Hello,

We sell studded toy bricks and want a camera quadcopter that the buyer presses together from bricks, flies indoors, takes apart and rebuilds. Buyers are teenagers and parents who already own our bricks. We expect to sell 50,000 kits a year.

It has to work with our range: 8.0 mm stud pitch, 4.8 mm seats, studs 3 mm high, plates 4 mm and bricks 12 mm high. It also has to charge from our present lead, which serves one 3.7 V lithium cell.

Built up, it must fit our storage tray, 200 x 200 x 50 mm inside, and weigh less than 80 g. We want 0.13 hours of flight on a charge, just under 8 minutes, and enough lift for a 5 g brick figure clipped on top. It should send live pictures to a phone, and the pilot must see from across a room which way it faces.

It will be flown in rooms of up to 35 °C, and flown into walls. A wall must not reach a turning blade. A fall from 1 m onto a wooden floor may knock bricks off, but must not throw out the battery. A thumb pressing on the middle of the top with 30 N must not break anything. Anyone must be able to cut all power by hand, without tools.

The kit without its hand controller should cost us no more than 13 dollars to make. Our factory is an ordinary toy maker: a toolroom, moulding, blow moulding, pad printing, sewing, wire work, presses and packing, with board assemblers and dealers in small motors, cells and fasteners close by.

Please send us a proposal.

**Design reasoning**

**What the brief fixes**

I design for 79 g empty and 84 g with the figure. Hover then takes 0.084 × 9.81 / 4 = 0.21 N from each rotor. Control needs a good margin above that, so I aim for 0.3 N at full throttle and load each arm with 0.36 N. The other load cases are the 30 N thumb and the fall from 1 m, which is 0.084 × 9.81 × 1 = 0.82 J.

**Getting it into the tray**

| Choice | Taken | Alternative | Why the alternative loses |
|---|---|---|---|
| Battery place | In a window of the frame | Under the flight board | Adds three 4 mm plates to the legs: 42.65 + 12 = 54.65 mm, over the tray's 50 |
| Arm angle to the x axis | 60° | 45° | Motors would stand 103.5 x 79.5 mm apart, so roll and pitch levers differ by 30% |
| Propeller | 57 mm | 46 mm | Ideal hover power rises by 57/46, or 24%, and flight time falls with it |
| Drive | Brushed motor, direct | Brushless | Needs a three-phase driver for each motor instead of one MOSFET; the cost aim decides |
| Guard | One piece | Four rings | Four parts to fit, and a knock lands on one arm only |

The frame is 8 x 5 studs. Its arms start at the corner studs, and each motor stands 33.6 mm out, so the motors are 89.6 x 90.2 mm apart. With the guard the craft measures 174.4 x 175.0 mm.

**Arms that a child can press together**

A short stub of the frame and the tab of a motor pod meet end to end. One four-stud plate above and one below splice them, with two studs on each side of the joint. Thrust bends this joint with 0.36 N × 21.6 mm = 7.8 N·mm, about 1 N on a stud at 8 mm pitch. I estimate that a stud holds 2.5 to 4 N, still to be tested.

The same plate, two high, also walls the battery bay, so one shape serves twelve places.

Studs are 4.85 mm at the foot and 4.70 mm at the tip. Only the foot grips the 4.8 mm seat, near its mouth, where the side walls can spring.

**Thumb on the roof**

Four five-stud plates cover the middle of the bay. Each spans 32 mm between its end studs: 30 × 32 / 4 = 240 N·mm on a section modulus of about 9.7 mm³ gives 25 MPa. On a level floor a leg returns up to 8.4 N, 30 mm from the load: 252 N·mm, or 26 MPa in the frame's rail without help from the wall plates. ABS yields near 40 MPa.

The outer two roof plates have studs at their ends only, because the strap slopes down over their middle. The end rows stay free for the figure.

**Rotors and their motors**

| | Needed at each rotor | Motor gives |
|---|---|---|
| Hover with figure | 0.9 × 84/70 = 1.08 mN·m on average; about 1.12 at the rotor nearest a figure on a corner stud | 1.0 mN·m rated, which is too little |
| Full throttle | 1.6 mN·m at 24,500 rpm | 1.6 mN·m peak |

The motor is a 7 x 20 mm coreless type with a 1 mm shaft in two bronze bushes. There is no reducer. Four rotors give about 1.2 N against a weight of 0.82 N.

A blocked motor would draw 3.7 / 0.68 = 5.4 A, more than its plug carries. The controller therefore reads each motor's current, holds it to 2.3 A, and stops all four when one stays blocked for 0.1 s.

The can slides between six ribs in the pod, and three small crush bumps keep it from turning. A snap-on cap holds it down. Windows in the cap let the propeller's wash pass along the can and out through the floor.

Propellers come in two hands. One or two pips under the blades match dimples under the box beside each motor's socket.

**Keeping walls off the blades**

The rim stands 11.5 mm outside the blade tips. Its top is at 42.65 mm and the hubs end at 42.0 mm, so the rim meets the floor first when the craft lands on its back. Two hooks in each pod hold the guard, and it comes off when their tips are pinched.

**Battery, box and heat**

The cell holds 3.7 × 0.91 = 3.37 Wh. Hover takes 17 W at 70 g, and so 17 × (79/70)^1.5 = 20.4 W at 79 g. With a fifth left in the pack that is 3.37 × 0.8 / 20.4 = 0.13 h. Bay walls one plate high would leave room for only 600 mAh, or about 0.10 h. The pack is 44.5 x 23.6 x 10 mm in a 48.2 x 24.2 mm window. Soft foam below lets it swell, firm foam at one end takes knocks, and a hook-and-loop strap round roof and box keeps the bay shut.

The ends of the pack stand out past the roof and box, where a hard edge could pierce the pouch and start a fire. A cover pressed on three studs of each end rail closes them above, under the strap, and a floor in the frame closes them below. The battery's plug goes through a hole in the right-hand floor.

The box hangs from four studs and carries the flight board, camera, lamps and video module. The module's 0.9 W goes through conductive tape into an aluminium sheet on the slotted floor, away from the sensors and the battery. On the table there is no wash to cool it, so it is switched off after three minutes.

**Leads**

Each motor's two 26 AWG leads drop through the pod's floor, pass the leg and plug into the side of the box. The battery leads leave the pack's underside, pass under the rear rail and plug into the rear wall. That plug is the main switch. The two aerials leave by opposite side vents.

**Making 50,000 kits**

Thirteen moulded shapes give 38 mouldings a kit. The volume pays for their tools, and moulding is the way to hold stud fits to 0.02 mm at this price. It asks for draft, thin even walls and cored studs.

| Pieces | Material | Process |
|---|---|---|
| Frame, plates, legs, pods, caps, end covers, box shell and cover | ABS: stiff, holds a stud fit | Injection moulding |
| Guard, propellers | PP: light, bends before it breaks | Injection moulding |
| Flight board | FR4 | Etched and reflowed |
| Heat spreader | Aluminium 1050-H14, 0.3 mm | Blanked |
| Pads, cushion, buffer; module tape | Foam; silicone | Die cut |
| Motors, cell, camera, video module, lamps, connectors, screws, strap | – | Bought |

**Building and opening it**

The factory closes the box with two screws, puts the motors in their pods and sticks the foam buffer into the frame. The buyer then:

1. presses the frame on the box, and the lower plates, pods, upper plates and bay walls on the frame;
2. adds the legs, lays the battery in, closes the roof and presses on the two end covers;
3. plugs in the motors, and fits the guard and propellers;
4. winds the strap and plugs in the battery.

To change the battery, the buyer pulls its plug, opens the strap and lifts the end covers and the roof.

**Check against the brief**

| Target | Verdict |
|---|---|
| 200 x 200 x 50 mm | Met: 174.4 x 175.0 x 42.65 mm; the roof and its strap stay under the rim |
| Under 80 g | To be weighed: 57.4 g without the pack and 21.5 g for it make 78.9 g with the present motors, so the four stronger ones may add 1.1 g at most. A 25C pack, at 600 mAh in 16.5 g, would weigh 16.5 × 910/600 = 25.0 g and make 82.4 g, so the cell is a 15C one, which holds more per gram; 0.91 × 15 = 13.7 A still feeds the bursts |
| Brick range | Met in nominal sizes; grip to be tested |
| Charging from the present lead | To be tested: one 3.7 V cell, as asked, but the lead must fit its BT2.0 plug; the lead's own plug and current are still to be asked for |
| 0.13 h of flight | Not shown: 3.37 × 0.8 / 20.4 = 0.132 h without the figure, with a fifth left in the pack, passes by under 2% on an unmeasured 17 W at 70 g; with the figure it is 0.12 h. Hover power has to be measured with the stronger motors, and cut if it is higher |
| 5 g figure | Missed: on a corner stud it takes the nearest rotor to 1.12 mN·m, and even the empty craft needs 0.9 × 79/70 = 1.02 mN·m, from motors rated at 1.0. They must be rated for at least 1.12 mN·m; whether a 7 x 20 mm one can be has to be worked out and tested, as a wider one needs new pods |
| Live pictures; facing seen across a room | To be tested; two blue lamps in front, black propellers in front and red behind |
| 35 °C | To be tested: heat of motors, cell and video module, in hover and at rest |
| Wall cannot reach a blade | To be tested in a hard hit, which bends the rim; at rest the tips are 13.9 mm inside its outer edge |
| 1 m fall | To be tested: strap and end covers must keep the pack in |
| 30 N on top | Met by calculation on a level floor, with 26 MPa in bending. On an uneven one two legs may carry 15 N each: 15 × 30 / 9.7 = 46 MPa, too much for the rail alone, so the wall plates' help has to be worked out and tested |
| Power cut by hand | Met in the circuit: all current passes the battery plug, which needs no tool; the pull it takes is to be measured |
| 13 dollars | Not costed; all parts have to be priced before release. Served by brushed motors, one plate in twelve places and a box shell moulded without slides |

The model that follows doesn't have the stronger motors yet, and must not be released without them. These weak spots stay open:

- The pack is made to order, because a stock 25 mm pack does not fit the window. Its maker has still to confirm 910 mAh in 21.5 g and 10 mm.
- Bursts of about 9.5 A exceed the battery plug's continuous 9 A, though not its 15 A burst rating. The controller must limit their length to what the plug's maker allows.
- The motor plugs carry up to 2.3 A. Their series is rated at 1 A in long housings; I take the two-way plug on 26 AWG leads as good for 2.5 A, which Molex must confirm; otherwise a larger plug is needed.
- A finger can still reach the blades, between the spokes and from above, where the guard is open. Either the guard gets a finger-proof grid, with its mass and lost thrust worked out, or a toy-safety assessment must clear the open blades before release. The packaging and the building instructions must also warn buyers to keep fingers, hair and eyes away from turning rotors.

design.py (build123d, millimetres) builds the pieces and their assembly, and ends with product, the parts list, where each made piece names the folder of its shop programs. Its other words: bodies: what moves as one, the first standing still; joins: how the copies of a body hold; joints: a tree, each at 0 in the pose drawn; flexible: thin and springy; cables: drawn only; order: each copy with the way it comes from, and how far; show: about six seconds of the product at work; in_place: wound, tied or threaded where it sits; yearly: how many are made in a year; spec: the ratings, loads, sizes and flows of such a product; drives: what moves each axis; tools: tool points with their payload; balances: it walks, flies, swims or balances. Part 1 of 2:

FILE: design.py
"""Studded-brick toy quadcopter with camera: four direct-drive rotors inside a one-piece guard."""

import math

from build123d import *


# Brick system: the 8 mm toy brick grid with its 4.8 mm stud seat
PITCH = 8
BRICK_PLAY = 0.2
BRICK_W = PITCH - BRICK_PLAY
PLATE_H = 4
LEG_H = 12
SEAT = 4.8
STUD_D = SEAT + 0.05  # studs and seats are held to 0.02, as on all such bricks
STUD_H = 3
STUD_GRIP_H, STUD_TIP_D = 1.4, SEAT - 0.1  # only the stud's foot grips, near the mouth of the seat, where the side walls spring
STUD_PLAY = 0.02  # pins and end walls guide the stud and don't grip it
STUD_CORE_D = 2.6
DECK = 0.95  # the wall under the studs
PIN_D = PITCH - STUD_D - STUD_PLAY  # pins between the seats
PIN_CORE_D = 1.2
DIMPLE_D, DIMPLE_H = 1.8, 0.1  # the gate lies in a dimple on one stud
LEAD_IN, ROOT_R = 0.3, 0.3
DRAFT, ROUND_DRAFT = 0.6, 1  # on flat and on round walls
LEAN, ROUND_LEAN = (math.tan(math.radians(angle)) for angle in (DRAFT, ROUND_DRAFT))

# Frame and arms
FRAME_COLUMNS, FRAME_ROWS = 8, 5
CORNER_X, CORNER_Y = (FRAME_COLUMNS - 1) * PITCH / 2, (FRAME_ROWS - 1) * PITCH / 2
ARM_ANGLE = 60
ARM_STUDS = 4
ROOF_COLUMNS = 4
FRAME_Z = LEG_H + PLATE_H
ROOF_Z = FRAME_Z + 3 * PLATE_H  # on walls two plates high
CORNERS = {"front left": (-1, -1), "front right": (1, -1), "rear right": (1, 1), "rear left": (-1, 1)}

# Motor: 720 coreless, 7 x 20 with a 1 mm shaft
MOTOR_D, MOTOR_L, CAN_WALL = 7, 20, 0.3
NOSE_D, NOSE_H = 2.2, 0.5
SHAFT_D, SHAFT_OUT = 1, 5
BUSH_D, BUSH_L, BUSH_PLAY = 1.8, 1.6, 0.04
MAGNET_D, MAGNET_Z, MAGNET_L = 4.9, 4.7, 12.5
COIL_BORE, COIL_D, COIL_Z, COIL_L = 5.3, 6, 3.2, 15.5
COMMUTATOR_D, COMMUTATOR_Z, SPIDER_Z = 1.7, 1.5, 3.6
BRACKET_H, THRUST_Z = 1.2, 0.6
BRUSH_T, BRUSH_H = 0.15, 0.8

# Pod and cap, with heights from the underside of the tab
POD_D, POD_WALL = 11.2, 1.1
POD_REACH = (ARM_STUDS - 0.5) * PITCH + POD_D / 2  # corner stud to motor
POD_BOTTOM, POD_TOP, POD_PARTING = -4, 13.8, 8.9
POD_FLOOR, FOOT_H = 0.95, 0.4  # the motor stands on feet, so that air passes under it
POD_RIBS, POD_RIB_T, POD_SEAT_D = 6, 1, MOTOR_D + 0.04  # the motor slides between the ribs
BUMP_SEAT_D, BUMP_L, BUMP_Z = MOTOR_D - 0.08, 1, 10.5  # a crush bump on every second rib, held to 0.02, keeps it from turning
LEAD_HOLE_D = 5.4  # the motor's plug passes through
FLOOR_Z = POD_BOTTOM + POD_FLOOR
MOTOR_Z = FLOOR_Z + FOOT_H
FIT_PLAY = 0.2  # between mouldings that latch or slip together
BARB_W, BARB_OUT, BARB_H = 2, 0.4, 1.8
LUG_R, LUG_W, LUG_Z, LUG_T = 10.6, 6.8, 8.4, 2.2
CAP_D, CAP_TOP, CAP_BORE, CAP_HOLE_D = 10.5, 18.6, MOTOR_D + 0.3, 3.2
WINDOW_W, WINDOW_Z, WINDOW_R, WINDOW_ANGLE = 2.8, 15.6, 2.9, 40
CAP_CEILING = MOTOR_Z + MOTOR_L + FIT_PLAY
DUCT_W, DUCT_R = 2.4, 4.3  # from each window down into the pod
EAR_W, EAR_T, EAR_BAR, EAR_PLAY, EAR_ROOT_R = 4.8, 1, 1.2, 0.1, 0.3
EAR_TOP, EAR_GROOVE = POD_TOP + 1, 0.4
EAR_Y, EAR_CATCH = POD_D / 2 + EAR_PLAY, POD_PARTING - FIT_PLAY
EAR_BOTTOM = EAR_CATCH - EAR_BAR

# Propeller, with heights from the foot of the hub
PROP_D, PROP_Z = 57, 35.2
HUB_D, HUB_H = 3.8, 6.8
HUB_BORE, HUB_SEAT_D, HUB_RIBS, HUB_RIB_R = 1.2, 0.95, 3, 0.2  # crush ribs, held to 0.02, grip the 1 mm shaft
BLADE_Z = 3.6
BLADE_EDGE = 0.2  # the trailing edge; it and the blade are thick enough to fill
# The aerofoil behind its round nose: share of the chord, then back and face as shares of the thickness
AEROFOIL = [(0.015, 0.17, -0.11), (0.06, 0.39, -0.17), (0.16, 0.67, -0.18), (0.34, 0.85, -0.15), (0.55, 0.85, -0.15), (0.82, 0.62, -0.15)]
# Radius, width, angle and thickness
BLADE = [(1, 2.4, 30, 1.1), (3, 3.5, 28, 1.1), (6, 5.5, 25, 1.1), (10, 7.3, 21, 1.1), (15, 8.2, 17, 1), (20, 7.8, 14, 1), (24, 6.4, 12, 0.95), (26.5, 4.6, 11, 0.9), (27.8, 2.9, 11, 0.8), (PROP_D / 2, 1, 11, 0.5)]
PROP_ANGLES = {"front left": -41, "front right": 47, "rear right": -23, "rear left": 50}
SPIN = {"front left": 1, "front right": -1, "rear right": 1, "rear left": -1}  # 1 is anticlockwise from above
# One pip (A, clockwise) or two (B, anticlockwise) under each blade, and as many dimples under the box at each motor's socket
PIPS, PIP_D, PIP_H, PIP_PITCH = {-1: 1, 1: 2}, 1, 0.2, 2
BLADE_PIP_R, BLADE_PIP_Z = 8, 3.25

# Guard, with heights from the middle of the rim
GUARD_Z = 42
LOBE_R, RIM_W, RIM_T, RIM_EDGE = 41.2, 2.4, 1.3, 0.55
FRONT_WAIST_R, SIDE_WAIST_R = 18, 33
WEB_Y, WEB_T = 69.7, 0.8
SPOKE_D, SPOKE_ANGLE, SPOKE_KNEE_R, SPOKE_END_R = 1.3, 50, 21, 40.3
KNEE_PAD_R, KNEE_PAD_D, KNEE_PAD_H = 23, 1.1, 0.3  # an ejector pad under each spoke
MOUNT_BORE_R, MOUNT_R, MOUNT_T, MOUNT_ANGLE = 5.8, 10.6, 1.4, 55
MOUNT_SLOT_R, MOUNT_SLOT_W, MOUNT_SLOT_ANGLE = 8, 2.2, 35
BRIDGE_W, BRIDGE_H = 5.4, 0.6  # the raised middle of the mount, from which the hooks hang
HOOK_X, HOOK_Y, HOOK_W, HOOK_T, HOOK_L = 7.7, 1.9, 2, 0.75, 3.8
HOOK_BARB, HOOK_LAND, HOOK_CATCH = 0.3, 0.3, LUG_T + FIT_PLAY  # the guard comes off when the tips are pinched
HOOK_POCKET_R, HOOK_POCKET_H = 9.4, 1.2  # lengthens the hooks to 3.6 from root to catch
HOOK_TIP_W, SLOT_LEAD_IN = 1.2, 0.4  # tips and slot find each other from 0.6 off
SPOKE_DROP = GUARD_Z - (FRAME_Z + LUG_Z + LUG_T + MOUNT_T / 2)

# Strap and battery
STRAP_W, STRAP_T, STRAP_END_X, STRAP_END_R = 15, 1.2, 14, 2
STRAP_CROWN, STRAP_SHOULDER_Z, STRAP_SHOULDER_R = 19.35, 8.5, 3
BAY_X = CORNER_X - BRICK_W / 2
BATTERY_L, BATTERY_W, BATTERY_T = 44.5, 23.6, 10
BATTERY_HEAD_L, BATTERY_HEAD_T, BATTERY_HEAD_Z = 3, 6, 0.2  # the end with the protection circuit
BATTERY_X, BATTERY_Z = BATTERY_L / 2 - BAY_X, ROOF_Z - BATTERY_T
OUTLET_X, OUTLET_Y, OUTLET_PITCH = (BATTERY_L - BATTERY_HEAD_L) / 2, 8.6, 1.5  # the leads leave the pack's underside, where no knock reaches them
BUFFER_W, BUFFER_H, BUFFER_T = 14, 7, 5  # firm foam under the strap, squeezed by a quarter, holds the pack against the left rail and takes its knocks
BATTERY_PAD_W, BATTERY_PAD_T = 20, 4.3  # soft foam, squeezed by 30%, holds it against the roof and lets it swell by a tenth
BAY_FLOOR_L, PLUG_HOLE_W, PLUG_HOLE_L = 10, 5.4, 5  # the frame's floor under each end of the battery, and the hole for its plug
END_COVER_FOOT = 17.6  # passes between the upper arm plates

# Electronics box, with heights from its underside
BOX_W, BOX_L, BOX_H, BOX_WALL = ROOF_COLUMNS * PITCH - BRICK_PLAY, FRAME_ROWS * PITCH - BRICK_PLAY, 12, 1
BOX_Z = FRAME_Z - BOX_H
SEAM_Z, SEAM_GAP = 4.8, 0.2
TRAY_W, TRAY_H = 2 * CORNER_Y - BRICK_W, 1  # the top is sunk under the battery, whose bay is then 13 high
CEILING_Z = BOX_H - TRAY_H - BOX_WALL
LAMP_X, LAMP_D, LAMP_BOSS_D, LAMP_BOSS_L = 11.5, 3, 5, 2
TONGUE_FOOT, TONGUE_TOP = 6.2, 5
CAMERA_W, CAMERA_L, CAMERA_RIB = 5.6, 3.2, 0.9
CAMERA_Y = -BOX_L / 2 + BOX_WALL + 0.3
LENS_Z, LENS_D = BOX_H - BOX_WALL - CAMERA_W / 2, 2.4
CUSHION_W, CUSHION_L, CUSHION_T = 5, 3, 2  # squeezed by 30%, it holds the camera against the roof
CUSHION_Y, CUSHION_Z = CAMERA_Y + CAMERA_L / 2, LENS_Z - CAMERA_W / 2 - 0.7 * CUSHION_T
SCREW_X, SCREW_D, SCREW_L, SCREW_SEAT_Z = 11.8, 1.4, 6, 3.6
BOSS_D, PILOT_D, SCREW_CLEAR_D, SCREW_WELL_D = 3.2, 1.1, 1.6, 3.1
SCREWS = [(-SCREW_X, 0), (SCREW_X, 0)]
POSTS = [(x, y) for x in (-6.8, 6.8) for y in (-12.8, 16)]
POST_D, PEG_D, PEG_L, PEG_HOLE_D = 2.4, 1.2, 2.2, 1.4
VENT_ROWS, VENT_PITCH, VENT_W, VENT_L = [(-11, 4), (11, 8)], 2.4, 1.2, 6  # y and count of the floor's slots, before and behind the strap
SIDE_VENT_Y, SIDE_VENT_W, SIDE_VENT_H = 4.5, 2.8, 9  # they open the rooms below and above the board, and let the aerials out

# Flight board and what it carries
BOARD_W, BOARD_FRONT, BOARD_REAR, BOARD_T, BOARD_CORNER = 29, -15.2, 18.4, 0.8, 1
BOARD_Z = 5.2
BOARD_TOP = BOARD_Z + BOARD_T
LAMP_LEG_Y, LAMP_LEG_PITCH, LAMP_LEG, LAMP_HOLE_D = -13.9, 2.54, 0.5, 0.9
RIBBON_NOTCH_W, RIBBON_NOTCH_Y = 5, -13.4
MOTOR_SOCKET = dict(w=4.25, h=3.5, l=5.5, pins=2, pitch=1.25, back=4.45, pin=0.3, hole=0.5, depth=2.85)  # Molex PicoBlade, 1.25 mm
POWER_SOCKET = dict(w=5.9, h=3.8, l=7.6, pins=2, pitch=2, back=6.25, pin=1, hole=1.2, depth=4.6)  # BT2.0 with 1 mm solid pins
VIDEO_SOCKET = dict(w=5, h=2.9, l=4.25, pins=3, pitch=1, pin=0.2, depth=3)  # JST SH, surface mounted
SOCKET_WALL, SOCKET_KEY_W, PLUG_GRIP = 0.5, 1, 0.04
MOTOR_SOCKET_X, MOTOR_SOCKET_Y = BOX_W / 2 - 0.2, 10.4
POWER_SOCKET_Y = BOX_L / 2 - 0.2
VIDEO_SOCKET_AT = (0.6, -4.5)  # its mouth, which faces right under the board
MOTOR_PLUG_HEAD = (4.25, 3.2, 1.1)  # width, height, length
POWER_PLUG_HEAD = (4.8, 3.4, 7.6)
VIDEO_PLUG_HEAD = (5, 2.6, 2)
BAROMETER_AT, PAD_W, PAD_T = (6.6, 0), 6, CEILING_Z - BOARD_TOP  # open-cell foam, squeezed by a quarter over the sensor's port
RADIO_AERIAL_AT = (-13, 7.4)
WIRE_HOLE_D = 0.6

# Video module: it lies shield down on a heat spreader that lines the vented floor, away from the sensors and the battery
VIDEO_W, VIDEO_L, VIDEO_T, VIDEO_Y, SHIELD_W, SHIELD_H = 18, 15, 0.8, 6.5, 11, 1
SPREADER_W, SPREADER_FRONT, SPREADER_REAR, SPREADER_T, SPREADER_CORNER = 27, -10.5, 14, 0.3, 1
SPREADER_NOTCH_X, SPREADER_NOTCH_W, SPREADER_NOTCH_R = 9, 5.6, 2.5  # the cover's screw wells locate it
TAPE_W, TAPE_T, FOAM_CORNER = 12, 0.5, 1
TAPE_Z = BOX_WALL + SPREADER_T
VIDEO_TOP = TAPE_Z + TAPE_T + SHIELD_H + VIDEO_T
VIDEO_LEAD_X, VIDEO_LOOP_X, VIDEO_LOOP_R = -6.9, 5.5, 2.6  # 30 mm of lead, so that it is plugged in with the cover off

# Leads
MOTOR_LEAD_D, BATTERY_LEAD_D, SIGNAL_LEAD_D, RIBBON_T = 0.9, 1.3, 0.5, 0.2

UP = (Align.CENTER, Align.CENTER, Align.MIN)
DOWN = (Align.CENTER, Align.CENTER, Align.MAX)


def polar(radius, angle):
    return radius * math.cos(math.radians(angle)), radius * math.sin(math.radians(angle))


def row(count):
    """The places of a centred row of studs."""
    return spaced(count, PITCH)


def pair(x, y, pitch, along_x=True):
    return [(x + k * pitch / 2, y) if along_x else (x, y + k * pitch / 2) for k in (-1, 1)]


def spaced(count, pitch):
    return [(k - (count - 1) / 2) * pitch for k in range(count)]


def on_arm(corner, along, z=0, turn=0):
    """A place on an arm, measured from the frame's corner stud, with x pointing outward."""
    (sx, sy), (dx, dy) = corner, polar(1, ARM_ANGLE)
    return Location((sx * (CORNER_X + along * dx), sy * (CORNER_Y + along * dy), z), (0, 0, math.degrees(math.atan2(sy * dy, sx * dx)) + turn))


MOTOR_X, MOTOR_Y, _ = on_arm((1, 1), POD_REACH).position


def turned(profile):
    """A solid of revolution about z from (radius, height) points."""
    with BuildPart() as body:
        with BuildSketch(Plane.XZ):
            Polygon(*profile, align=None)
        revolve(axis=Axis.Z)
    return body.part


def post(diameter, foot, tip):
    """A drafted round post or core pin, with the given diameter at its tip."""
    return turned([(0, foot), (diameter / 2 + abs(tip - foot) * ROUND_LEAN, foot), (diameter / 2, tip), (0, tip)])


def stud():
    with BuildPart() as body:
        add(turned([(0, 0), (STUD_D / 2, 0), (STUD_D / 2, STUD_GRIP_H), (STUD_TIP_D / 2, STUD_H), (0, STUD_H)]))
        fillet(body.edges().group_by(Axis.Z)[-1], LEAD_IN)
    return body.part


def add_studs(places, z, dimples=()):
    """Studs on a deck at height z, each cored from below; some carry a dimple for the gate."""
    with Locations(*[(x, y, z) for x, y in places]):
        add(stud())
        add(post(STUD_CORE_D, -BOX_WALL, STUD_H - 1.1), mode=Mode.SUBTRACT)
    if dimples:
        with Locations(*[(x, y, z + STUD_H) for x, y in dimples]):
            Cylinder(DIMPLE_D / 2, DIMPLE_H, align=DOWN, mode=Mode.SUBTRACT)


def seat_room(channel, pins, root):
    """The room under a plate: a channel as wide as the seat, with pins between the studs."""
    with BuildPart() as room:
        with BuildSketch():
            add(channel)
            with Locations(*pins):
                Circle(PIN_D / 2, mode=Mode.SUBTRACT)
        extrude(amount=PLATE_H - DECK)
        if root:
            fillet(room.edges().group_by(Axis.Z)[-1], root)
    return room.part


def cut_seats(part, channel, pins, root=ROOT_R):
    """Hollows a plate from below, with a lead-in round the mouth and a core in each pin."""
    add(seat_room(channel, pins, root), mode=Mode.SUBTRACT)
    chamfer(part.edges(Select.LAST).group_by(Axis.Z)[0], LEAD_IN)
    with Locations(*pins):
        add(post(PIN_CORE_D, 0, PLATE_H - DECK), mode=Mode.SUBTRACT)


def straight_channel(count, x=0):
    with BuildSketch() as channel:
        with Locations((x, 0)):
            Rectangle((count - 1) * PITCH + STUD_D + STUD_PLAY, SEAT)
    return channel.sketch


def plate(count, studs):
    """A plate one stud wide."""
    with BuildPart() as part:
        with BuildSketch():
            Rectangle(count * PITCH - BRICK_PLAY, BRICK_W)
        extrude(amount=PLATE_H, taper=DRAFT)
        cut_seats(part, straight_channel(count), [(x, 0) for x in row(count - 1)])
        add_studs([(x, 0) for x in studs], PLATE_H, [(studs[1], 0)])
    return part.part


def make_arm_plate():
    return plate(ARM_STUDS, row(ARM_STUDS))


def make_roof_plate():
    return plate(FRAME_ROWS, row(FRAME_ROWS))


def make_smooth_plate():
    return plate(FRAME_ROWS, [CORNER_Y, -CORNER_Y])


def make_end_cover():
    """A hood over the battery's end, pressed on the three middle studs of the frame's end rail; heights are from the frame's top."""
    room_x, room_w, room_h = BAY_X + FIT_PLAY, 2 * CORNER_Y - BRICK_W, ROOF_Z - FRAME_Z - PLATE_H + FIT_PLAY
    pins = pair(CORNER_X, 0, PITCH, False)
    with BuildSketch() as channel:
        with Locations((CORNER_X, 0)):
            Rectangle(SEAT, 3 * PITCH)
    with BuildPart() as part:
        with BuildSketch() as hood:
            with Locations((room_x + DECK, 0)):
                Rectangle(room_x + DECK - BOX_W / 2 - FIT_PLAY, room_w + 2 * DECK, align=(Align.MAX, Align.CENTER))
            fillet(hood.vertices().group_by(Axis.X)[-1], DECK)
        extrude(amount=room_h + DECK, taper=DRAFT)
        # the foot that takes the studs
        with BuildSketch():
            with Locations((CORNER_X + BRICK_W / 2, 0)):
                Rectangle(BRICK_W - DECK / 2, END_COVER_FOOT, align=(Align.MAX, Align.CENTER))
        extrude(amount=PLATE_H, taper=DRAFT)
        # room for the battery, open toward the roof plates
        with BuildSketch():
            with Locations((room_x, 0)):
                Rectangle(2 * PITCH, room_w, align=(Align.MAX, Align.CENTER))
        extrude(amount=room_h, taper=DRAFT, mode=Mode.SUBTRACT)
        add(seat_room(channel.sketch, pins, 0), mode=Mode.SUBTRACT)
        with Locations(*pins):
            add(post(PIN_CORE_D, 0, PLATE_H - DECK), mode=Mode.SUBTRACT)
    return part.part


def make_leg_brick():
    grip = PLATE_H - DECK
    with BuildPart() as part:
        with BuildSketch():
            Rectangle(2 * PITCH - BRICK_PLAY, BRICK_W)
        extrude(amount=LEG_H, taper=DRAFT)
        cut_seats(part, straight_channel(2), [(0, 0)], root=0)
        # above the seats the brick is hollow on both sides of a cross wall
        with BuildSketch(Plane.XY.offset(grip)):
            add(straight_channel(2))
            Rectangle(1.2, SEAT, mode=Mode.SUBTRACT)
            Circle(PIN_D / 2, mode=Mode.SUBTRACT)
        extrude(amount=LEG_H - PLATE_H, taper=DRAFT, mode=Mode.SUBTRACT)
        add_studs([(x, 0) for x in row(2)], LEG_H, [(PITCH / 2, 0)])
    return part.part


FRAME_GATE = (row(FRAME_COLUMNS)[1], -CORNER_Y)


def make_centre_frame():
    stubs = lambda along: [on_arm(corner, along) for corner in CORNERS.values()]
    places = lambda along: [(stub.position.X, stub.position.Y) for stub in stubs(along)]
    studs = [(x, y) for x in row(FRAME_COLUMNS) for y in row(FRAME_ROWS) if abs(x) == CORNER_X or abs(y) == CORNER_Y]
    pins = [(x, y) for x in row(FRAME_COLUMNS - 1) for y in (-CORNER_Y, CORNER_Y)] + [(x, y) for x in (-CORNER_X, CORNER_X) for y in row(FRAME_ROWS - 1)]
    with BuildSketch() as channel:
        Rectangle(2 * CORNER_X + SEAT, 2 * CORNER_Y + SEAT)
        Rectangle(2 * CORNER_X - SEAT, 2 * CORNER_Y - SEAT, mode=Mode.SUBTRACT)
        with Locations(*stubs(0)):
            Rectangle(PITCH + (STUD_D + STUD_PLAY) / 2, SEAT, align=(Align.MIN, Align.CENTER))
    with BuildPart() as part:
        with BuildSketch():
            Rectangle(2 * CORNER_X + BRICK_W, 2 * CORNER_Y + BRICK_W)
        extrude(amount=PLATE_H, taper=DRAFT)
        with BuildSketch():
            with Locations(*stubs(0)):
                Rectangle(PITCH + BRICK_W / 2, BRICK_W, align=(Align.MIN, Align.CENTER))
        extrude(amount=PLATE_H, taper=DRAFT)
        # the window is the battery's bay
        with BuildSketch():
            Rectangle(2 * CORNER_X - BRICK_W, 2 * CORNER_Y - BRICK_W)
        extrude(amount=PLATE_H, taper=-DRAFT, mode=Mode.SUBTRACT)
        cut_seats(part, channel.sketch, pins + places(PITCH / 2))
        add_studs(studs + places(PITCH), PLATE_H, [(sx * FRAME_GATE[0], sy * FRAME_GATE[1]) for sx, sy in CORNERS.values()])
        # a floor under each end of the battery; the right one lets its plug through
        with BuildSketch():
            with Locations(*pair(0, 0, 2 * (BAY_X + FIT_PLAY) - BAY_FLOOR_L)):
                Rectangle(BAY_FLOOR_L, 2 * CORNER_Y - BRICK_W + 2 * FIT_PLAY)
            with Locations((BATTERY_X + OUTLET_X, OUTLET_Y)):
                Rectangle(PLUG_HOLE_W, PLUG_HOLE_L, mode=Mode.SUBTRACT)
        extrude(amount=DECK)
    return part.part


TAB_X = (ARM_STUDS - 1.5) * PITCH - POD_REACH  # the middle of the pod's two-stud tab
TAB_END = TAB_X - PITCH + BRICK_PLAY / 2


def crush_bump():
    """A low swelling on the crest of a rib, which the core pin strips past."""
    back = POD_SEAT_D / 2 + 0.05
    with BuildPart() as bump:
        with BuildSketch(Plane.XZ):
            with BuildLine():
                crest = ThreePointArc((back, BUMP_Z - BUMP_L / 2), (BUMP_SEAT_D / 2, BUMP_Z), (back, BUMP_Z + BUMP_L / 2))
                Line(crest @ 1, crest @ 0)
            make_face()
        extrude(amount=POD_RIB_T / 8, both=True)
    return bump.part


def make_motor_pod():
    """A cup for the motor, with a two-stud tab toward the frame, a lug for the guard and two barbs for the cap."""
    outer = lambda z: POD_D / 2 - abs(z - POD_PARTING) * ROUND_LEAN
    bore = POD_D / 2 - POD_WALL
    with BuildPart() as part:
        add(turned([(0, POD_BOTTOM), (outer(POD_BOTTOM), POD_BOTTOM), (POD_D / 2, POD_PARTING), (outer(POD_TOP), POD_TOP), (0, POD_TOP)]))
        fillet(part.edges().group_by(Axis.Z)[0], 0.6)
        with BuildSketch():
            with Locations((TAB_END, 0)):
                Rectangle(-TAB_END - 2, BRICK_W, align=(Align.MIN, Align.CENTER))
        extrude(amount=PLATE_H, taper=DRAFT)
        cut_seats(part, straight_channel(2, TAB_X), [(TAB_X, 0)])
        add_studs([(TAB_X + x, 0) for x in row(2)], PLATE_H)
        # lug with the slot for the guard's hooks
        with BuildSketch(Plane.XY.offset(LUG_Z)) as lug:
            Rectangle(LUG_R, LUG_W, align=(Align.MIN, Align.CENTER))
            fillet(lug.vertices().group_by(Axis.X)[-1], 1.8)
            with Locations((HOOK_X, 0)):
                Rectangle(HOOK_W + FIT_PLAY, 2 * HOOK_Y, mode=Mode.SUBTRACT)
        extrude(amount=LUG_T)
        chamfer(part.faces().filter_by(Plane.XY).filter_by_position(Axis.Z, LUG_Z + LUG_T / 2, POD_TOP - 1)[0].inner_wires()[0].edges(), SLOT_LEAD_IN)
        # barbs
        with BuildSketch(Plane.YZ):
            tip = POD_D / 2 + BARB_OUT
            Polygon((bore, POD_PARTING), (tip, POD_PARTING), (tip, POD_PARTING + 0.4), (POD_D / 2 - 0.2, POD_PARTING + BARB_H), (bore, POD_PARTING + BARB_H), align=None)
            mirror(about=Plane.YZ)
        extrude(amount=BARB_W / 2, both=True)
        # bore with feet and ribs for the motor, and the hole for its leads and the cooling air
        add(post(2 * (bore - (POD_TOP - FLOOR_Z) * ROUND_LEAN), POD_TOP, FLOOR_Z), mode=Mode.SUBTRACT)
        with BuildSketch(Plane.XY.offset(FLOOR_Z)):
            with PolarLocations(0, POD_RIBS):
                Rectangle(bore, POD_RIB_T, align=(Align.MIN, Align.CENTER))
        extrude(amount=FOOT_H)
        with BuildSketch(Plane.XY.offset(FLOOR_Z)):
            with PolarLocations(0, POD_RIBS):
                Polygon((POD_SEAT_D / 2 - 0.45, 0), (bore + 0.3, -POD_RIB_T), (bore + 0.3, POD_RIB_T), align=None)
        extrude(amount=POD_TOP - FLOOR_Z - 1, taper=DRAFT)
        add(turned([(0, MOTOR_Z), (POD_SEAT_D / 2, MOTOR_Z), (POD_SEAT_D / 2, POD_TOP - 2), (bore - 0.4, POD_TOP - 1), (0, POD_TOP - 1)]), mode=Mode.SUBTRACT)
        with PolarLocations(0, POD_RIBS // 2):
            add(crush_bump())
        add(post(LEAD_HOLE_D, MOTOR_Z, POD_BOTTOM), mode=Mode.SUBTRACT)
    return part.part


WINDOWS = [Location((*polar(WINDOW_R, a), 0), (0, 0, a)) for a in (WINDOW_ANGLE, 180 - WINDOW_ANGLE, 180 + WINDOW_ANGLE, -WINDOW_ANGLE)]


def cap_room():
    """The cap's bore, with four ducts that lead the propeller's wash down along the motor."""
    with BuildPart() as room:
        with BuildSketch(Plane.XY.offset(POD_TOP)):
            with Locations(*WINDOWS):
                Rectangle(CAP_D / 2 - WINDOW_R, DUCT_W, align=(Align.MIN, Align.CENTER))
            Circle(DUCT_R, mode=Mode.INTERSECT)
        extrude(amount=WINDOW_Z - POD_TOP)
        add(turned([(0, POD_TOP), (CAP_BORE / 2 + LEAD_IN, POD_TOP), (CAP_BORE / 2, POD_TOP + LEAD_IN), (CAP_BORE / 2 - (CAP_CEILING - POD_TOP) * ROUND_LEAN, CAP_CEILING), (0, CAP_CEILING)]))
    return room.part


def make_pod_cap():
    """Holds the motor down; four windows cool it, and two ears hook under the pod's barbs."""
    with BuildPart() as part:
        add(post(CAP_D, POD_TOP, CAP_TOP))
        fillet(part.edges().group_by(Axis.Z)[-1], 0.4)
        with BuildSketch(Plane.YZ) as ears:
            with Locations((0, EAR_BOTTOM)):
                Rectangle(2 * (EAR_Y + EAR_T), EAR_TOP - EAR_BOTTOM, align=(Align.CENTER, Align.MIN))
                Rectangle(2 * EAR_Y, POD_TOP - EAR_BOTTOM, align=(Align.CENTER, Align.MIN), mode=Mode.SUBTRACT)
            fillet(ears.vertices().group_by(Axis.Y)[1], EAR_ROOT_R)
        extrude(amount=EAR_W / 2, both=True)
        # the slot in each ear runs on up the cap as a groove
        with BuildSketch(Plane.XY.offset(EAR_CATCH)):
            Rectangle(EAR_W - 2 * EAR_BAR, 2 * CAP_D)
            Rectangle(EAR_W, CAP_D - 2 * EAR_GROOVE + 2 * (POD_TOP - EAR_CATCH) * LEAN, mode=Mode.SUBTRACT)
        extrude(amount=CAP_TOP - EAR_CATCH, taper=-DRAFT, mode=Mode.SUBTRACT)
        add(cap_room(), mode=Mode.SUBTRACT)
        add(post(CAP_HOLE_D, CAP_CEILING, CAP_TOP), mode=Mode.SUBTRACT)
        with BuildSketch(Plane.XY.offset(WINDOW_Z)):
            with Locations(*WINDOWS):
                Rectangle(CAP_D / 2 - WINDOW_R + 0.5, WINDOW_W, align=(Align.MIN, Align.CENTER))
        extrude(amount=CAP_TOP - WINDOW_Z, taper=-DRAFT, mode=Mode.SUBTRACT)
    return part.part


def blade_slope(angle, hand):
    return hand * math.tan(math.radians(angle))


def blade_section(width, angle, thickness, hand):
    """Points from the trailing edge over the back, round the nose and along the face, about the pitched chord."""
    back = [(share, up * thickness) for share, up, _ in AEROFOIL] + [(1, BLADE_EDGE / 2)]
    face = [(share, down * thickness) for share, _, down in AEROFOIL] + [(1, -BLADE_EDGE / 2)]
    places = [(hand * width * (0.5 - share), height) for share, height in (*reversed(back), (0, 0), *face)]
    return [(y, BLADE_Z + y * blade_slope(angle, hand) + height) for y, height in places]


def propeller(hand):
    """Two twisted aerofoil blades on a domed hub; hand 1 lifts when it turns anticlockwise."""
    with BuildPart() as blade:
        for radius, *sizes in BLADE:
            with BuildSketch(Plane.YZ.offset(radius)):
                with BuildLine():
                    skin = Spline(*blade_section(*sizes, hand))
                    Line(skin @ 1, skin @ 0)
                make_face()
        loft()
        with Locations(*[(BLADE_PIP_R + x, 0, BLADE_PIP_Z) for x in spaced(PIPS[hand], PIP_PITCH)]):
            Sphere(PIP_D / 2, arc_size2=0, align=UP)
    with BuildPart() as part:
        with BuildSketch(Plane.XZ):
            with BuildLine():
                shoulder = (HUB_D / 2, HUB_H - HUB_D / 2)
                Polyline((0, HUB_H), (0, 0), (HUB_D / 2 - 0.1, 0), (HUB_D / 2 + 0.02, BLADE_Z), shoulder)
                RadiusArc(shoulder, (0, HUB_H), -HUB_D / 2)
            make_face()
        revolve(axis=Axis.Z)
        with PolarLocations(0, 2):
            add(blade.part)
        # ribbed bore; its floor stops on the shaft's end
        with BuildSketch():
            Circle(HUB_BORE / 2)
            with PolarLocations(HUB_SEAT_D / 2 + HUB_RIB_R, HUB_RIBS):
                Circle(HUB_RIB_R, mode=Mode.SUBTRACT)
        extrude(amount=FRAME_Z + MOTOR_Z + MOTOR_L + NOSE_H + SHAFT_OUT - PROP_Z, mode=Mode.SUBTRACT)
        Cone(HUB_BORE / 2 + LEAD_IN, HUB_SEAT_D / 2 - 0.05, 1.5 * LEAD_IN, align=UP, mode=Mode.SUBTRACT)
    return part.part


def make_propeller_anticlockwise():
    return propeller(1)


def make_propeller_clockwise():
    return propeller(-1)


def guard_outline(out):
    """The four lobes and the waists between them, moved outward from the middle of the rim."""
    lobe = Vector(MOTOR_X, MOTOR_Y)
    front = Vector(0, MOTOR_Y + math.sqrt((LOBE_R + FRONT_WAIST_R) ** 2 - MOTOR_X**2))
    side = Vector(MOTOR_X + math.sqrt((LOBE_R + SIDE_WAIST_R) ** 2 - MOTOR_Y**2), 0)
    start, end = (lobe + (centre - lobe).normalized() * (LOBE_R + out) for centre in (front, side))
    with BuildSketch() as outline:
        with BuildLine():
            RadiusArc(front - Vector(0, FRONT_WAIST_R - out), start, out - FRONT_WAIST_R)
            ThreePointArc(start, lobe + Vector(polar(LOBE_R + out, ARM_ANGLE)), end)
            RadiusArc(end, side - Vector(SIDE_WAIST_R - out, 0), out - SIDE_WAIST_R)
            mirror(about=Plane.XZ)
            mirror(about=Plane.YZ)
        make_face()
    return outline.sketch


def spoke_path(start):
    """Level from the mount, then curving up to the rim; in the XZ plane of a motor."""
    with BuildLine(Plane.XZ) as path:
        Line((start, -SPOKE_DROP), (SPOKE_KNEE_R, -SPOKE_DROP))
        TangentArc((SPOKE_KNEE_R, -SPOKE_DROP), (SPOKE_END_R, 0), tangent=(1, 0))
    return path.wire()


def mount_slots():
    """Two curved slots, each rising with draft from a barb along the back of its hook."""
    with BuildPart() as slots:
        with BuildSketch(Plane.XY.offset(-SPOKE_DROP - MOUNT_T / 2 - HOOK_CATCH)):
            with BuildLine(mode=Mode.PRIVATE):
                arc = CenterArc((0, 0), MOUNT_SLOT_R, -MOUNT_SLOT_ANGLE, 2 * MOUNT_SLOT_ANGLE)
            SlotArc(arc, MOUNT_SLOT_W)
            Rectangle(2 * MOUNT_R, 2 * HOOK_Y, mode=Mode.SUBTRACT)
        extrude(amount=HOOK_CATCH + MOUNT_T + BRIDGE_H, taper=-DRAFT)
    return slots.part


def guard_hooks():
    """Two legs that spring toward each other, rounded at the root and pointed both ways; heights are from the mount's underside."""
    inner, tip, length = HOOK_Y - HOOK_T, HOOK_Y + HOOK_BARB, HOOK_POCKET_H + HOOK_L
    with BuildPart() as hooks:
        with BuildSketch(Plane.YZ) as legs:
            roof = HOOK_POCKET_H + BRIDGE_H
            Polygon((0, roof), (0, HOOK_POCKET_H), (inner, HOOK_POCKET_H), (inner + length * LEAN, -HOOK_L), (HOOK_Y - FIT_PLAY, -HOOK_L), (tip, -HOOK_CATCH - HOOK_LAND), (tip, -HOOK_CATCH), (HOOK_Y, -HOOK_CATCH), (HOOK_Y, roof), align=None)
            mirror(about=Plane.YZ)
            fillet(legs.vertices().group_by(Axis.Y)[-2].filter_by(lambda v: abs(v.X) > ROOT_R), ROOT_R)
        extrude(amount=HOOK_W, both=True)
        with BuildSketch(Plane.XZ):
            side = [(HOOK_W / 2, roof), (HOOK_W / 2 - length * LEAN, -HOOK_CATCH - HOOK_LAND), (HOOK_TIP_W / 2, -HOOK_L)]
            Polygon(*side, *[(-x, z) for x, z in reversed(side)], align=None)
        extrude(amount=LUG_W, both=True, mode=Mode.INTERSECT)
    return hooks.part


def guard_basket():
    """The mount that stands on a pod's lug, with its two hooks and three spokes."""
    underside, root = -SPOKE_DROP - MOUNT_T / 2, MOUNT_R - 1
    with BuildPart() as spoke:
        with BuildSketch(Plane((root, 0, -SPOKE_DROP), x_dir=(0, 0, 1), z_dir=(1, 0, 0))):
            Circle(SPOKE_D / 2)
        sweep(path=spoke_path(root))
        with Locations((KNEE_PAD_R, 0, -SPOKE_DROP)):
            add(post(KNEE_PAD_D, 0, -SPOKE_D / 2 - KNEE_PAD_H))
    with BuildSketch() as sector:
        Circle(MOUNT_R)
        Circle(MOUNT_BORE_R, mode=Mode.SUBTRACT)
        Polygon((0, 0), polar(3 * MOUNT_R, -MOUNT_ANGLE), polar(3 * MOUNT_R, MOUNT_ANGLE), align=None, mode=Mode.INTERSECT)
    with BuildPart() as basket:
        with BuildSketch(Plane.XY.offset(underside)):
            add(sector.sketch)
        extrude(amount=MOUNT_T)
        with BuildSketch(Plane.XY.offset(underside + MOUNT_T)):
            add(sector.sketch)
            Rectangle(3 * MOUNT_R, BRIDGE_W, mode=Mode.INTERSECT)
        extrude(amount=BRIDGE_H)
        with Locations((0, 0, underside)):
            Box(HOOK_POCKET_R, 2 * HOOK_Y, HOOK_POCKET_H, align=(Align.MIN, Align.CENTER, Align.MIN), mode=Mode.SUBTRACT)
        with Locations((HOOK_X, 0, underside)):
            add(guard_hooks())
        add(mount_slots(), mode=Mode.SUBTRACT)
        with PolarLocations(0, 3, -SPOKE_ANGLE, 2 * SPOKE_ANGLE, endpoint=True):
            add(spoke.part)
    return basket.part


def make_guard():
    with BuildPart() as part:
        with BuildSketch():
            add(guard_outline(RIM_W / 2))
            add(guard_outline(-RIM_W / 2), mode=Mode.SUBTRACT)
        extrude(amount=RIM_T / 2, both=True)
        fillet(part.edges().group_by(Axis.Z)[0] + part.edges().group_by(Axis.Z)[-1], RIM_EDGE)
        # a flat web, thinner than the rim, fills the front and the rear waist
        with BuildSketch():
            Rectangle(MOTOR_X, 2 * WEB_Y)
            add(guard_outline(0), mode=Mode.SUBTRACT)
        extrude(amount=WEB_T / 2, both=True)
        with Locations(*[on_arm(corner, POD_REACH) for corner in CORNERS.values()]):
            add(guard_basket())
    return part.part


def shell_body():
    """The outside of the box, with the battery's tray across its top."""
    with BuildPart() as body:
        with BuildSketch():
            Rectangle(BOX_W, BOX_L)
        extrude(amount=BOX_H, taper=DRAFT)
        with Locations((0, 0, BOX_H)):
            Box(BOX_W, TRAY_W, TRAY_H, align=DOWN, mode=Mode.SUBTRACT)
    return body.part


def front_plane():
    """Upright just outside the front wall, facing into the box."""
    return Plane((0, -BOX_L / 2 - LAMP_BOSS_L, 0), x_dir=(-1, 0, 0), z_dir=(0, 1, 0))


def lamp_bosses(side):
    """The upper (1) or lower (-1) halves of the two round bosses on the front."""
    with BuildPart() as bosses:
        with BuildSketch(front_plane()):
            with Locations((-LAMP_X, SEAM_Z), (LAMP_X, SEAM_Z)):
                Circle(LAMP_BOSS_D / 2)
        extrude(amount=LAMP_BOSS_L + BOX_WALL / 2)
        split(bisect_by=Plane.XY.offset(SEAM_Z + side * SEAM_GAP / 2), keep=Keep.TOP if side > 0 else Keep.BOTTOM)
    return bosses.part


def front_holes():
    """The bores for the two lamps and the lens, half in the shell and half in the cover."""
    with BuildPart() as holes:
        with BuildSketch(front_plane()):
            with Locations((-LAMP_X, SEAM_Z), (LAMP_X, SEAM_Z)):
                Circle(LAMP_D / 2 + 0.1)
            with Locations((0, LENS_Z)):
                Circle(LENS_D / 2 + 0.1)
        extrude(amount=LAMP_BOSS_L + BOX_WALL + 0.15)
    return holes.part


def front_seam(gap):
    """The outline of the cover's front wall, whose tongue reaches up to the lens."""
    with BuildSketch(front_plane()) as seam:
        half = BOX_W / 2 - BOX_WALL - SEAM_Z * LEAN
        right = [(half + SEAM_Z * LEAN, 0), (half, SEAM_Z + gap), (TONGUE_FOOT / 2 + gap, SEAM_Z + gap), (TONGUE_TOP / 2 + gap, LENS_Z + gap)]
        Polygon(*right, *[(-x, z) for x, z in reversed(right)], align=None)
    return seam.sketch


BOX_STUDS = [(x, y) for x in (row(ROOF_COLUMNS)[0], row(ROOF_COLUMNS)[-1]) for y in (-CORNER_Y, CORNER_Y)]


def make_box_shell():
    inner_w, inner_l, roof = BOX_W - 2 * BOX_WALL, BOX_L - 2 * BOX_WALL, BOX_H - BOX_WALL
    with BuildPart() as room:
        with BuildSketch():
            Rectangle(inner_w, inner_l)
        extrude(amount=roof, taper=DRAFT)
        fillet(room.edges().group_by(Axis.Z)[-1].filter_by(Axis.Y), ROOT_R)
        with Locations((0, 0, CEILING_Z)):
            Box(BOX_W, TRAY_W + 2 * BOX_WALL, BOX_H, align=UP, mode=Mode.SUBTRACT)
    with BuildPart() as part:
        add(shell_body())
        add(room.part, mode=Mode.SUBTRACT)
        # the front and rear walls end at the seam
        extrude(front_seam(SEAM_GAP / 2), amount=LAMP_BOSS_L + 2 * BOX_WALL, mode=Mode.SUBTRACT)
        with BuildSketch():
            Rectangle(inner_w, BOX_L + 2)
        extrude(amount=SEAM_Z + SEAM_GAP / 2, taper=DRAFT, mode=Mode.SUBTRACT)
        add(lamp_bosses(1))
        add(front_holes(), mode=Mode.SUBTRACT)
        # notches for the four motor sockets and the battery socket
        with BuildSketch():
            with GridLocations(inner_w + BOX_WALL, 2 * MOTOR_SOCKET_Y, 2, 2):
                Rectangle(2 * BOX_WALL, MOTOR_SOCKET["w"] + 0.5)
        extrude(amount=BOARD_Z + FIT_PLAY, taper=DRAFT, mode=Mode.SUBTRACT)
        with BuildSketch():
            with Locations((0, (inner_l + BOX_WALL) / 2)):
                Rectangle(POWER_SOCKET["w"] + 0.6, 2 * BOX_WALL)
        extrude(amount=BOARD_TOP + POWER_SOCKET["h"] + FIT_PLAY, taper=DRAFT, mode=Mode.SUBTRACT)
        with BuildSketch():
            with GridLocations(inner_w + BOX_WALL, 2 * SIDE_VENT_Y, 2, 2):
                Rectangle(2 * BOX_WALL, SIDE_VENT_W)
        extrude(amount=SIDE_VENT_H, taper=DRAFT, mode=Mode.SUBTRACT)
        add_studs(BOX_STUDS, BOX_H)
        # slot for the camera
        with BuildSketch(Plane.XY.offset(roof)):
            slot_w, slot_l, wall = CAMERA_W + FIT_PLAY, CAMERA_L + BOX_WALL / 2 + FIT_PLAY / 2, CAMERA_RIB + 0.1
            with Locations((0, CAMERA_Y - BOX_WALL / 2)):
                Rectangle(slot_w + 2 * wall, slot_l + wall, align=(Align.CENTER, Align.MIN))
                Rectangle(slot_w, slot_l, align=(Align.CENTER, Align.MIN), mode=Mode.SUBTRACT)
                Rectangle(slot_w - 2 * CAMERA_RIB, 2 * CAMERA_L, align=(Align.CENTER, Align.MIN), mode=Mode.SUBTRACT)
        extrude(amount=BOARD_TOP + 0.4 - roof, taper=DRAFT)
        # posts with pegs that locate board and cover, and two screw bosses
        with Locations(*POSTS):
            add(post(POST_D, roof, BOARD_TOP))
            add(turned([(0, BOARD_TOP), (PEG_D / 2, BOARD_TOP), (PEG_D / 2, BOARD_TOP - PEG_L + LEAD_IN), (PEG_D / 2 - 0.2, BOARD_TOP - PEG_L), (0, BOARD_TOP - PEG_L)]))
        with Locations(*SCREWS):
            add(post(BOSS_D, CEILING_Z, BOARD_TOP))
            add(post(PILOT_D, BOARD_TOP, SCREW_SEAT_Z + SCREW_L + 0.5), mode=Mode.SUBTRACT)
    return part.part


COVER_W = BOX_W - 2 * BOX_WALL - 2 * FIT_PLAY


def cover_body():
    """The outside of the cover, as high as its tongue."""
    with BuildPart() as body:
        with BuildSketch():
            Rectangle(COVER_W - 2 * SEAM_Z * LEAN, BOX_L - 4 * SEAM_Z * LEAN)
        extrude(amount=LENS_Z - SEAM_GAP / 2, taper=-DRAFT)
        fillet(body.edges().group_by(Axis.Z)[0].filter_by(Axis.X), BOX_WALL)
        with Locations(*SCREWS):
            add(post(SCREW_WELL_D, 0, SCREW_SEAT_Z), mode=Mode.SUBTRACT)
        with Locations(*[(sx * SCREW_X, sy * MOTOR_SOCKET_Y + y) for name, (sx, sy) in CORNERS.items() for y in spaced(PIPS[SPIN[name]], PIP_PITCH)]):
            Cylinder(PIP_D / 2, PIP_H, align=UP, mode=Mode.SUBTRACT)
    return body.part


def make_box_cover():
    seam = SEAM_Z - SEAM_GAP / 2
    with BuildPart() as part:
        add(cover_body())
        with BuildSketch(Plane.XY.offset(BOX_WALL)):
            Rectangle(BOX_W, BOX_L - 2 * BOX_WALL - 0.2)
        extrude(amount=LENS_Z, taper=-DRAFT, mode=Mode.SUBTRACT)
        # above the seam only two tongues remain: under the lens and under the battery socket
        with BuildSketch(front_plane()):
            with Locations((0, seam)):
                Rectangle(BOX_W, BOX_H, align=(Align.CENTER, Align.MIN))
            Polygon((TONGUE_FOOT / 2, seam), (TONGUE_TOP / 2, LENS_Z), (-TONGUE_TOP / 2, LENS_Z), (-TONGUE_FOOT / 2, seam), align=None, mode=Mode.SUBTRACT)
        extrude(amount=BOX_L + 2 * LAMP_BOSS_L, mode=Mode.SUBTRACT)
        with Locations((0, BOX_L / 2, BOARD_TOP - SEAM_GAP)):
            Box(BOX_W, 4 * BOX_WALL, BOX_H, align=UP, mode=Mode.SUBTRACT)
        add(lamp_bosses(-1))
        add(front_holes(), mode=Mode.SUBTRACT)
        # seat for the camera's cushion; posts and screw wells carry the board
        with BuildSketch(Plane.XY.offset(BOX_WALL)):
            with Locations(*pair(0, CAMERA_Y - BOX_WALL / 2, CUSHION_W / 2)):
                Rectangle(CAMERA_RIB + 0.2, CAMERA_L + BOX_WALL / 2, align=(Align.CENTER, Align.MIN))
        extrude(amount=CUSHION_Z - BOX_WALL, taper=DRAFT)
        with Locations(*POSTS):
            add(post(BOSS_D, BOX_WALL, BOARD_Z))
            add(post(PEG_HOLE_D, BOARD_Z, BOX_WALL + 0.4), mode=Mode.SUBTRACT)
        with Locations(*SCREWS):
            add(post(SCREW_WELL_D + 2 * DECK, BOX_WALL, SCREW_SEAT_Z + BOX_WALL))
            add(post(BOSS_D + 0.2, SCREW_SEAT_Z, BOARD_Z))
            add(post(SCREW_WELL_D, 0, SCREW_SEAT_Z), mode=Mode.SUBTRACT)
            add(post(SCREW_CLEAR_D, BOARD_Z, SCREW_SEAT_Z), mode=Mode.SUBTRACT)
        with BuildSketch():
            with Locations(*[(x, y) for y, count in VENT_ROWS for x in spaced(count, VENT_PITCH)]):
                SlotOverall(VENT_L, VENT_W, rotation=90)
        extrude(amount=BOX_WALL, mode=Mode.SUBTRACT)
    return part.part


MOTOR_PIN_X = MOTOR_SOCKET_X - MOTOR_SOCKET["back"]
POWER_PIN_Y = POWER_SOCKET_Y - POWER_SOCKET["back"]


def make_flight_board():
    holes = [
        (SCREWS, SCREW_CLEAR_D),
        (POSTS, PEG_HOLE_D),
        ([p for sx, sy in CORNERS.values() for p in pair(sx * MOTOR_PIN_X, sy * MOTOR_SOCKET_Y, MOTOR_SOCKET["pitch"], False)], MOTOR_SOCKET["hole"]),
        (pair(0, POWER_PIN_Y, POWER_SOCKET["pitch"]), POWER_SOCKET["hole"]),
        ([p for x in (-LAMP_X, LAMP_X) for p in pair(x, LAMP_LEG_Y, LAMP_LEG_PITCH)], LAMP_HOLE_D),
        ([RADIO_AERIAL_AT], WIRE_HOLE_D),
    ]
    with BuildPart() as part:
        with BuildSketch():
            with Locations((0, (BOARD_FRONT + BOARD_REAR) / 2)):
                RectangleRounded(BOARD_W, BOARD_REAR - BOARD_FRONT, BOARD_CORNER)
            with Locations((0, RIBBON_NOTCH_Y)):
                RectangleRounded(RIBBON_NOTCH_W, RIBBON_NOTCH_W, BOARD_CORNER, align=(Align.CENTER, Align.MAX), mode=Mode.SUBTRACT)
            for places, diameter in holes:
                with Locations(*places):
                    Circle(diameter / 2, mode=Mode.SUBTRACT)
        extrude(amount=BOARD_T)
    return part.part


def foam_pad(width, length, thickness):
    with BuildPart() as part:
        with BuildSketch():
            RectangleRounded(width, length, FOAM_CORNER)
        extrude(amount=thickness)
    return part.part


def make_barometer_pad():
    return foam_pad(PAD_W, PAD_W, PAD_T)


def make_camera_cushion():
    return foam_pad(CUSHION_W, CUSHION_L, CUSHION_T)


def make_battery_buffer():
    return foam_pad(BUFFER_H, BUFFER_W, BUFFER_T)


def make_battery_pad():
    return foam_pad(BATTERY_PAD_W, BATTERY_PAD_W, BATTERY_PAD_T)


def make_module_tape():
    return foam_pad(TAPE_W, TAPE_W, TAPE_T)


def make_heat_spreader():
    with BuildPart() as part:
        with BuildSketch() as blank:
            with Locations((0, (SPREADER_FRONT + SPREADER_REAR) / 2)):
                Rectangle(SPREADER_W, SPREADER_REAR - SPREADER_FRONT)
            with PolarLocations(SPREADER_NOTCH_X, 2):
                RectangleRounded(SPREADER_W, SPREADER_NOTCH_W, SPREADER_NOTCH_R, align=(Align.MIN, Align.CENTER), mode=Mode.SUBTRACT)
            fillet(blank.vertices().group_by(Axis.X)[0] + blank.vertices().group_by(Axis.X)[-1], SPREADER_CORNER)
        extrude(amount=SPREADER_T)
    return part.part


# Bought parts


def tube(bore, diameter, z, length):
    return turned([(bore / 2, z), (diameter / 2, z), (diameter / 2, z + length), (bore / 2, z + length)])


def make_motor_can():
    with BuildPart() as part:
        Cylinder(MOTOR_D / 2, MOTOR_L, align=UP)
        fillet(part.edges().group_by(Axis.Z)[-1], CAN_WALL)
        Cylinder(MOTOR_D / 2 - CAN_WALL, MOTOR_L - CAN_WALL, align=UP, mode=Mode.SUBTRACT)
        add(tube(BUSH_D, NOSE_D, MAGNET_Z, MOTOR_L + NOSE_H - MAGNET_Z))
        Cylinder(BUSH_D / 2, MOTOR_L, align=UP, mode=Mode.SUBTRACT)
    return part.part


def make_motor_magnet():
    return tube(NOSE_D, MAGNET_D, MAGNET_Z, MAGNET_L)


def make_motor_bush():
    return tube(SHAFT_D + BUSH_PLAY, BUSH_D, 0, BUSH_L)


def motor_bracket(hand):
    """The end bracket with its thrust seat and two brushes, which trail on a commutator that turns anticlockwise (1) or clockwise (-1)."""
    with BuildPart() as part:
        Cylinder(MOTOR_D / 2 - CAN_WALL, BRACKET_H, align=UP)
        with Locations((0, 0, THRUST_Z)):
            Cylinder(SHAFT_D, BRACKET_H, align=UP, mode=Mode.SUBTRACT)
        with PolarLocations(0, 2):
            with Locations((COMMUTATOR_D / 2, -hand * 0.8, COMMUTATOR_Z + 0.3)):
                Box(BRUSH_T, 2.6, BRUSH_H, align=(Align.MIN, Align.CENTER, Align.MIN))
            with Locations((COMMUTATOR_D / 2, -hand * 2.1, BRACKET_H)):
                Box(0.8, 0.7, 1.6, align=UP)
    return part.part


def make_motor_bracket():
    return motor_bracket(1)


def make_clockwise_motor_bracket():
    return motor_bracket(-1)


def make_motor_shaft():
    """The shaft with its commutator and the disc that carries the winding."""
    with BuildPart() as part:
        with Locations((0, 0, THRUST_Z)):
            Cylinder(SHAFT_D / 2, MOTOR_L + NOSE_H + SHAFT_OUT - THRUST_Z, align=UP)
        chamfer(part.edges().filter_by(GeomType.CIRCLE), 0.1)
        with Locations((0, 0, COMMUTATOR_Z)):
            Cylinder(COMMUTATOR_D / 2, MAGNET_Z - COMMUTATOR_Z - 0.05, align=UP)
        with Locations((0, 0, SPIDER_Z)):
            Cylinder(COIL_BORE / 2, 0.7, align=UP)
    return part.part


def make_motor_winding():
    return tube(COIL_BORE, COIL_D, COIL_Z, COIL_L)


def plug_nose(size, grip=0):
    """The keyed outline that plug and socket share, upright across x."""
    with BuildSketch(Plane.YZ) as nose:
        with Locations((0, size["h"] / 2)):
            Rectangle(size["w"] - 2 * SOCKET_WALL + grip, size["h"] - 2 * SOCKET_WALL + grip)
        with Locations((0, size["h"] - SOCKET_WALL)):
            Rectangle(SOCKET_KEY_W, SOCKET_WALL)
    return nose.sketch


def contacts(size):
    with BuildPart() as pins:
        with Locations(*[(-size["depth"], y, size["h"] / 2) for y in spaced(size["pins"], size["pitch"])]):
            Box(size["depth"] - 1, size["pin"], size["pin"], align=(Align.MIN, Align.CENTER, Align.CENTER))
    return pins.part

def socket(size):
    """A side-entry header that stands on z = 0 with its mouth at x = 0."""
    with BuildPart() as part:
        Box(size["l"], size["w"], size["h"], align=(Align.MAX, Align.CENTER, Align.MIN))
        extrude(plug_nose(size), amount=-size["depth"], mode=Mode.SUBTRACT)
        add(contacts(size))
        if "hole" in size:
            with Locations(*pair(-size["back"], 0, size["pitch"], False)):
                Cylinder(size["hole"] / 2 - 0.05, BOARD_T + 0.8, align=DOWN)
    return part.part


def plug(size, head):
    width, height, length = head
    with BuildPart() as part:
        with Locations((0, 0, size["h"] / 2)):
            Box(length, width, height, align=(Align.MIN, Align.CENTER, Align.CENTER))
        fillet(part.edges().filter_by(Axis.X), 0.4)
        extrude(plug_nose(size, PLUG_GRIP), amount=-size["depth"])
        add(contacts(size), mode=Mode.SUBTRACT)
    return part.part


def make_motor_socket():
    return socket(MOTOR_SOCKET)


def make_motor_plug():
    return plug(MOTOR_SOCKET, MOTOR_PLUG_HEAD)


def make_battery_socket():
    return socket(POWER_SOCKET)


def make_battery_plug():
    return plug(POWER_SOCKET, POWER_PLUG_HEAD)


def make_video_socket():
    return socket(VIDEO_SOCKET)


def make_video_plug():
    return plug(VIDEO_SOCKET, VIDEO_PLUG_HEAD)


LAMP_L = 5.2
LAMP_Y = -BOX_L / 2 - LAMP_BOSS_L + LAMP_L


def make_led():
    """A 3 mm lamp that shines along z, with its legs bent toward y into the board."""
    reach = LAMP_LEG_Y - LAMP_Y
    with BuildPart() as part:
        Cylinder(LAMP_D / 2, LAMP_L - LAMP_D / 2, align=UP)
        with Locations((0, 0, LAMP_L - LAMP_D / 2)):
            Sphere(LAMP_D / 2)
        Cylinder(1.9, 1, align=UP)
        with Locations(*pair(0, 0, LAMP_LEG_PITCH)):
            Box(LAMP_LEG, LAMP_LEG, reach + LAMP_LEG / 2, align=DOWN)
            with Locations((0, 0, -reach)):
                Box(LAMP_LEG, BOARD_TOP + 0.8 - SEAM_Z, LAMP_LEG, align=(Align.CENTER, Align.MIN, Align.CENTER))
    return part.part


def make_camera():
    """It looks along z."""
    with BuildPart() as part:
        Box(CAMERA_W, CAMERA_W, CAMERA_L, align=DOWN)
        Cylinder(LENS_D / 2, BOX_WALL, align=UP)
        with Locations((0, 0, BOX_WALL)):
            Cone(0.4, 0.9, 0.4, align=DOWN, mode=Mode.SUBTRACT)
    return part.part


def make_video_module():
    with BuildPart() as part:
        Box(VIDEO_W, VIDEO_L, VIDEO_T, align=DOWN)
        Box(SHIELD_W, SHIELD_W, VIDEO_T + SHIELD_H, align=DOWN)
    return part.part


def make_screw():
    with BuildPart() as part:
        add(turned([(0, -SCREW_L), (0.15, -SCREW_L), (SCREW_D / 2, 1.1 - SCREW_L), (SCREW_D / 2, 0), (1.35, 0), (1.35, 0.7), (0.95, 1.15), (0, 1.15)]))
        with Locations((0, 0, 1.15)):
            Box(1.5, 0.35, 0.5, align=DOWN, mode=Mode.SUBTRACT)
            Box(0.35, 1.5, 0.5, align=DOWN, mode=Mode.SUBTRACT)
    return part.part


def make_battery():
    with BuildPart() as part:
        with BuildSketch(Plane.YZ.offset(-BATTERY_L / 2)):
            with Locations((0, BATTERY_T / 2)):
                RectangleRounded(BATTERY_W, BATTERY_T, 1.6)
        extrude(amount=BATTERY_L - BATTERY_HEAD_L)
        fillet(part.edges().group_by(Axis.X)[0], 1)
        with BuildSketch(Plane.YZ.offset(BATTERY_L / 2)):
            with Locations((0, BATTERY_HEAD_Z + BATTERY_HEAD_T / 2)):
                RectangleRounded(BATTERY_W - 1, BATTERY_HEAD_T, 1.6)
        extrude(amount=-BATTERY_HEAD_L)
        fillet(part.edges().group_by(Axis.X)[-1], 1)
    return part.part


def strap_loop(out):
    """The line of the strap round box, frame and roof, moved outward from its inner face."""
    half = CORNER_X + BRICK_W / 2
    shoulder, rise = Vector(half - STRAP_SHOULDER_R, STRAP_SHOULDER_Z), STRAP_CROWN - STRAP_SHOULDER_Z
    radius = (shoulder.X**2 + rise**2 - STRAP_SHOULDER_R**2) / (2 * (rise - STRAP_SHOULDER_R))
    turn = shoulder + (shoulder - Vector(0, STRAP_CROWN - radius)).normalized() * STRAP_SHOULDER_R
    with BuildSketch() as loop:
        with BuildLine():
            Polyline((0, -BOX_H), (BOX_W / 2, -BOX_H), (half, 0), (half, STRAP_SHOULDER_Z))
            RadiusArc((half, STRAP_SHOULDER_Z), turn, -STRAP_SHOULDER_R)
            RadiusArc(turn, (0, STRAP_CROWN), -radius)
            mirror(about=Plane.YZ)
        make_face()
        if out:
            offset(amount=out)
    return loop.sketch


def make_strap():
    """A band wound round the outside; its rounded free end lies hooked on top of it, from the left shoulder to past the middle."""
    with BuildPart() as part:
        with BuildSketch(Plane.XZ):
            add(strap_loop(2 * STRAP_T))
            Polygon((STRAP_END_X, 0), (STRAP_END_X, 2 * STRAP_CROWN), (-CORNER_X, 2 * STRAP_CROWN), (-CORNER_X - 5, STRAP_SHOULDER_Z), align=None, mode=Mode.INTERSECT)
        extrude(amount=STRAP_W / 2, both=True)
        fillet(part.edges().filter_by(Axis.Z).group_by(Axis.X)[-1], STRAP_END_R)
        with BuildSketch(Plane.XZ):
            add(strap_loop(STRAP_T))
        extrude(amount=STRAP_W / 2, both=True)
        with BuildSketch(Plane.XZ):
            add(strap_loop(0))
        extrude(amount=STRAP_W, both=True, mode=Mode.SUBTRACT)
    return part.part


def lead(diameter, colour, points, start, end):
    """A wire on the airframe through the points; it leaves along start and arrives along end."""
    spots = [Vector(p) for p in points]
    ways = [Vector(start), *(c - a for a, c in zip(spots, spots[2:])), Vector(end)]
    return {"d": diameter, "finish": f"{colour} plastic", "through": [["airframe", list(p), list(w.normalized())] for p, w in zip(spots, ways)]}
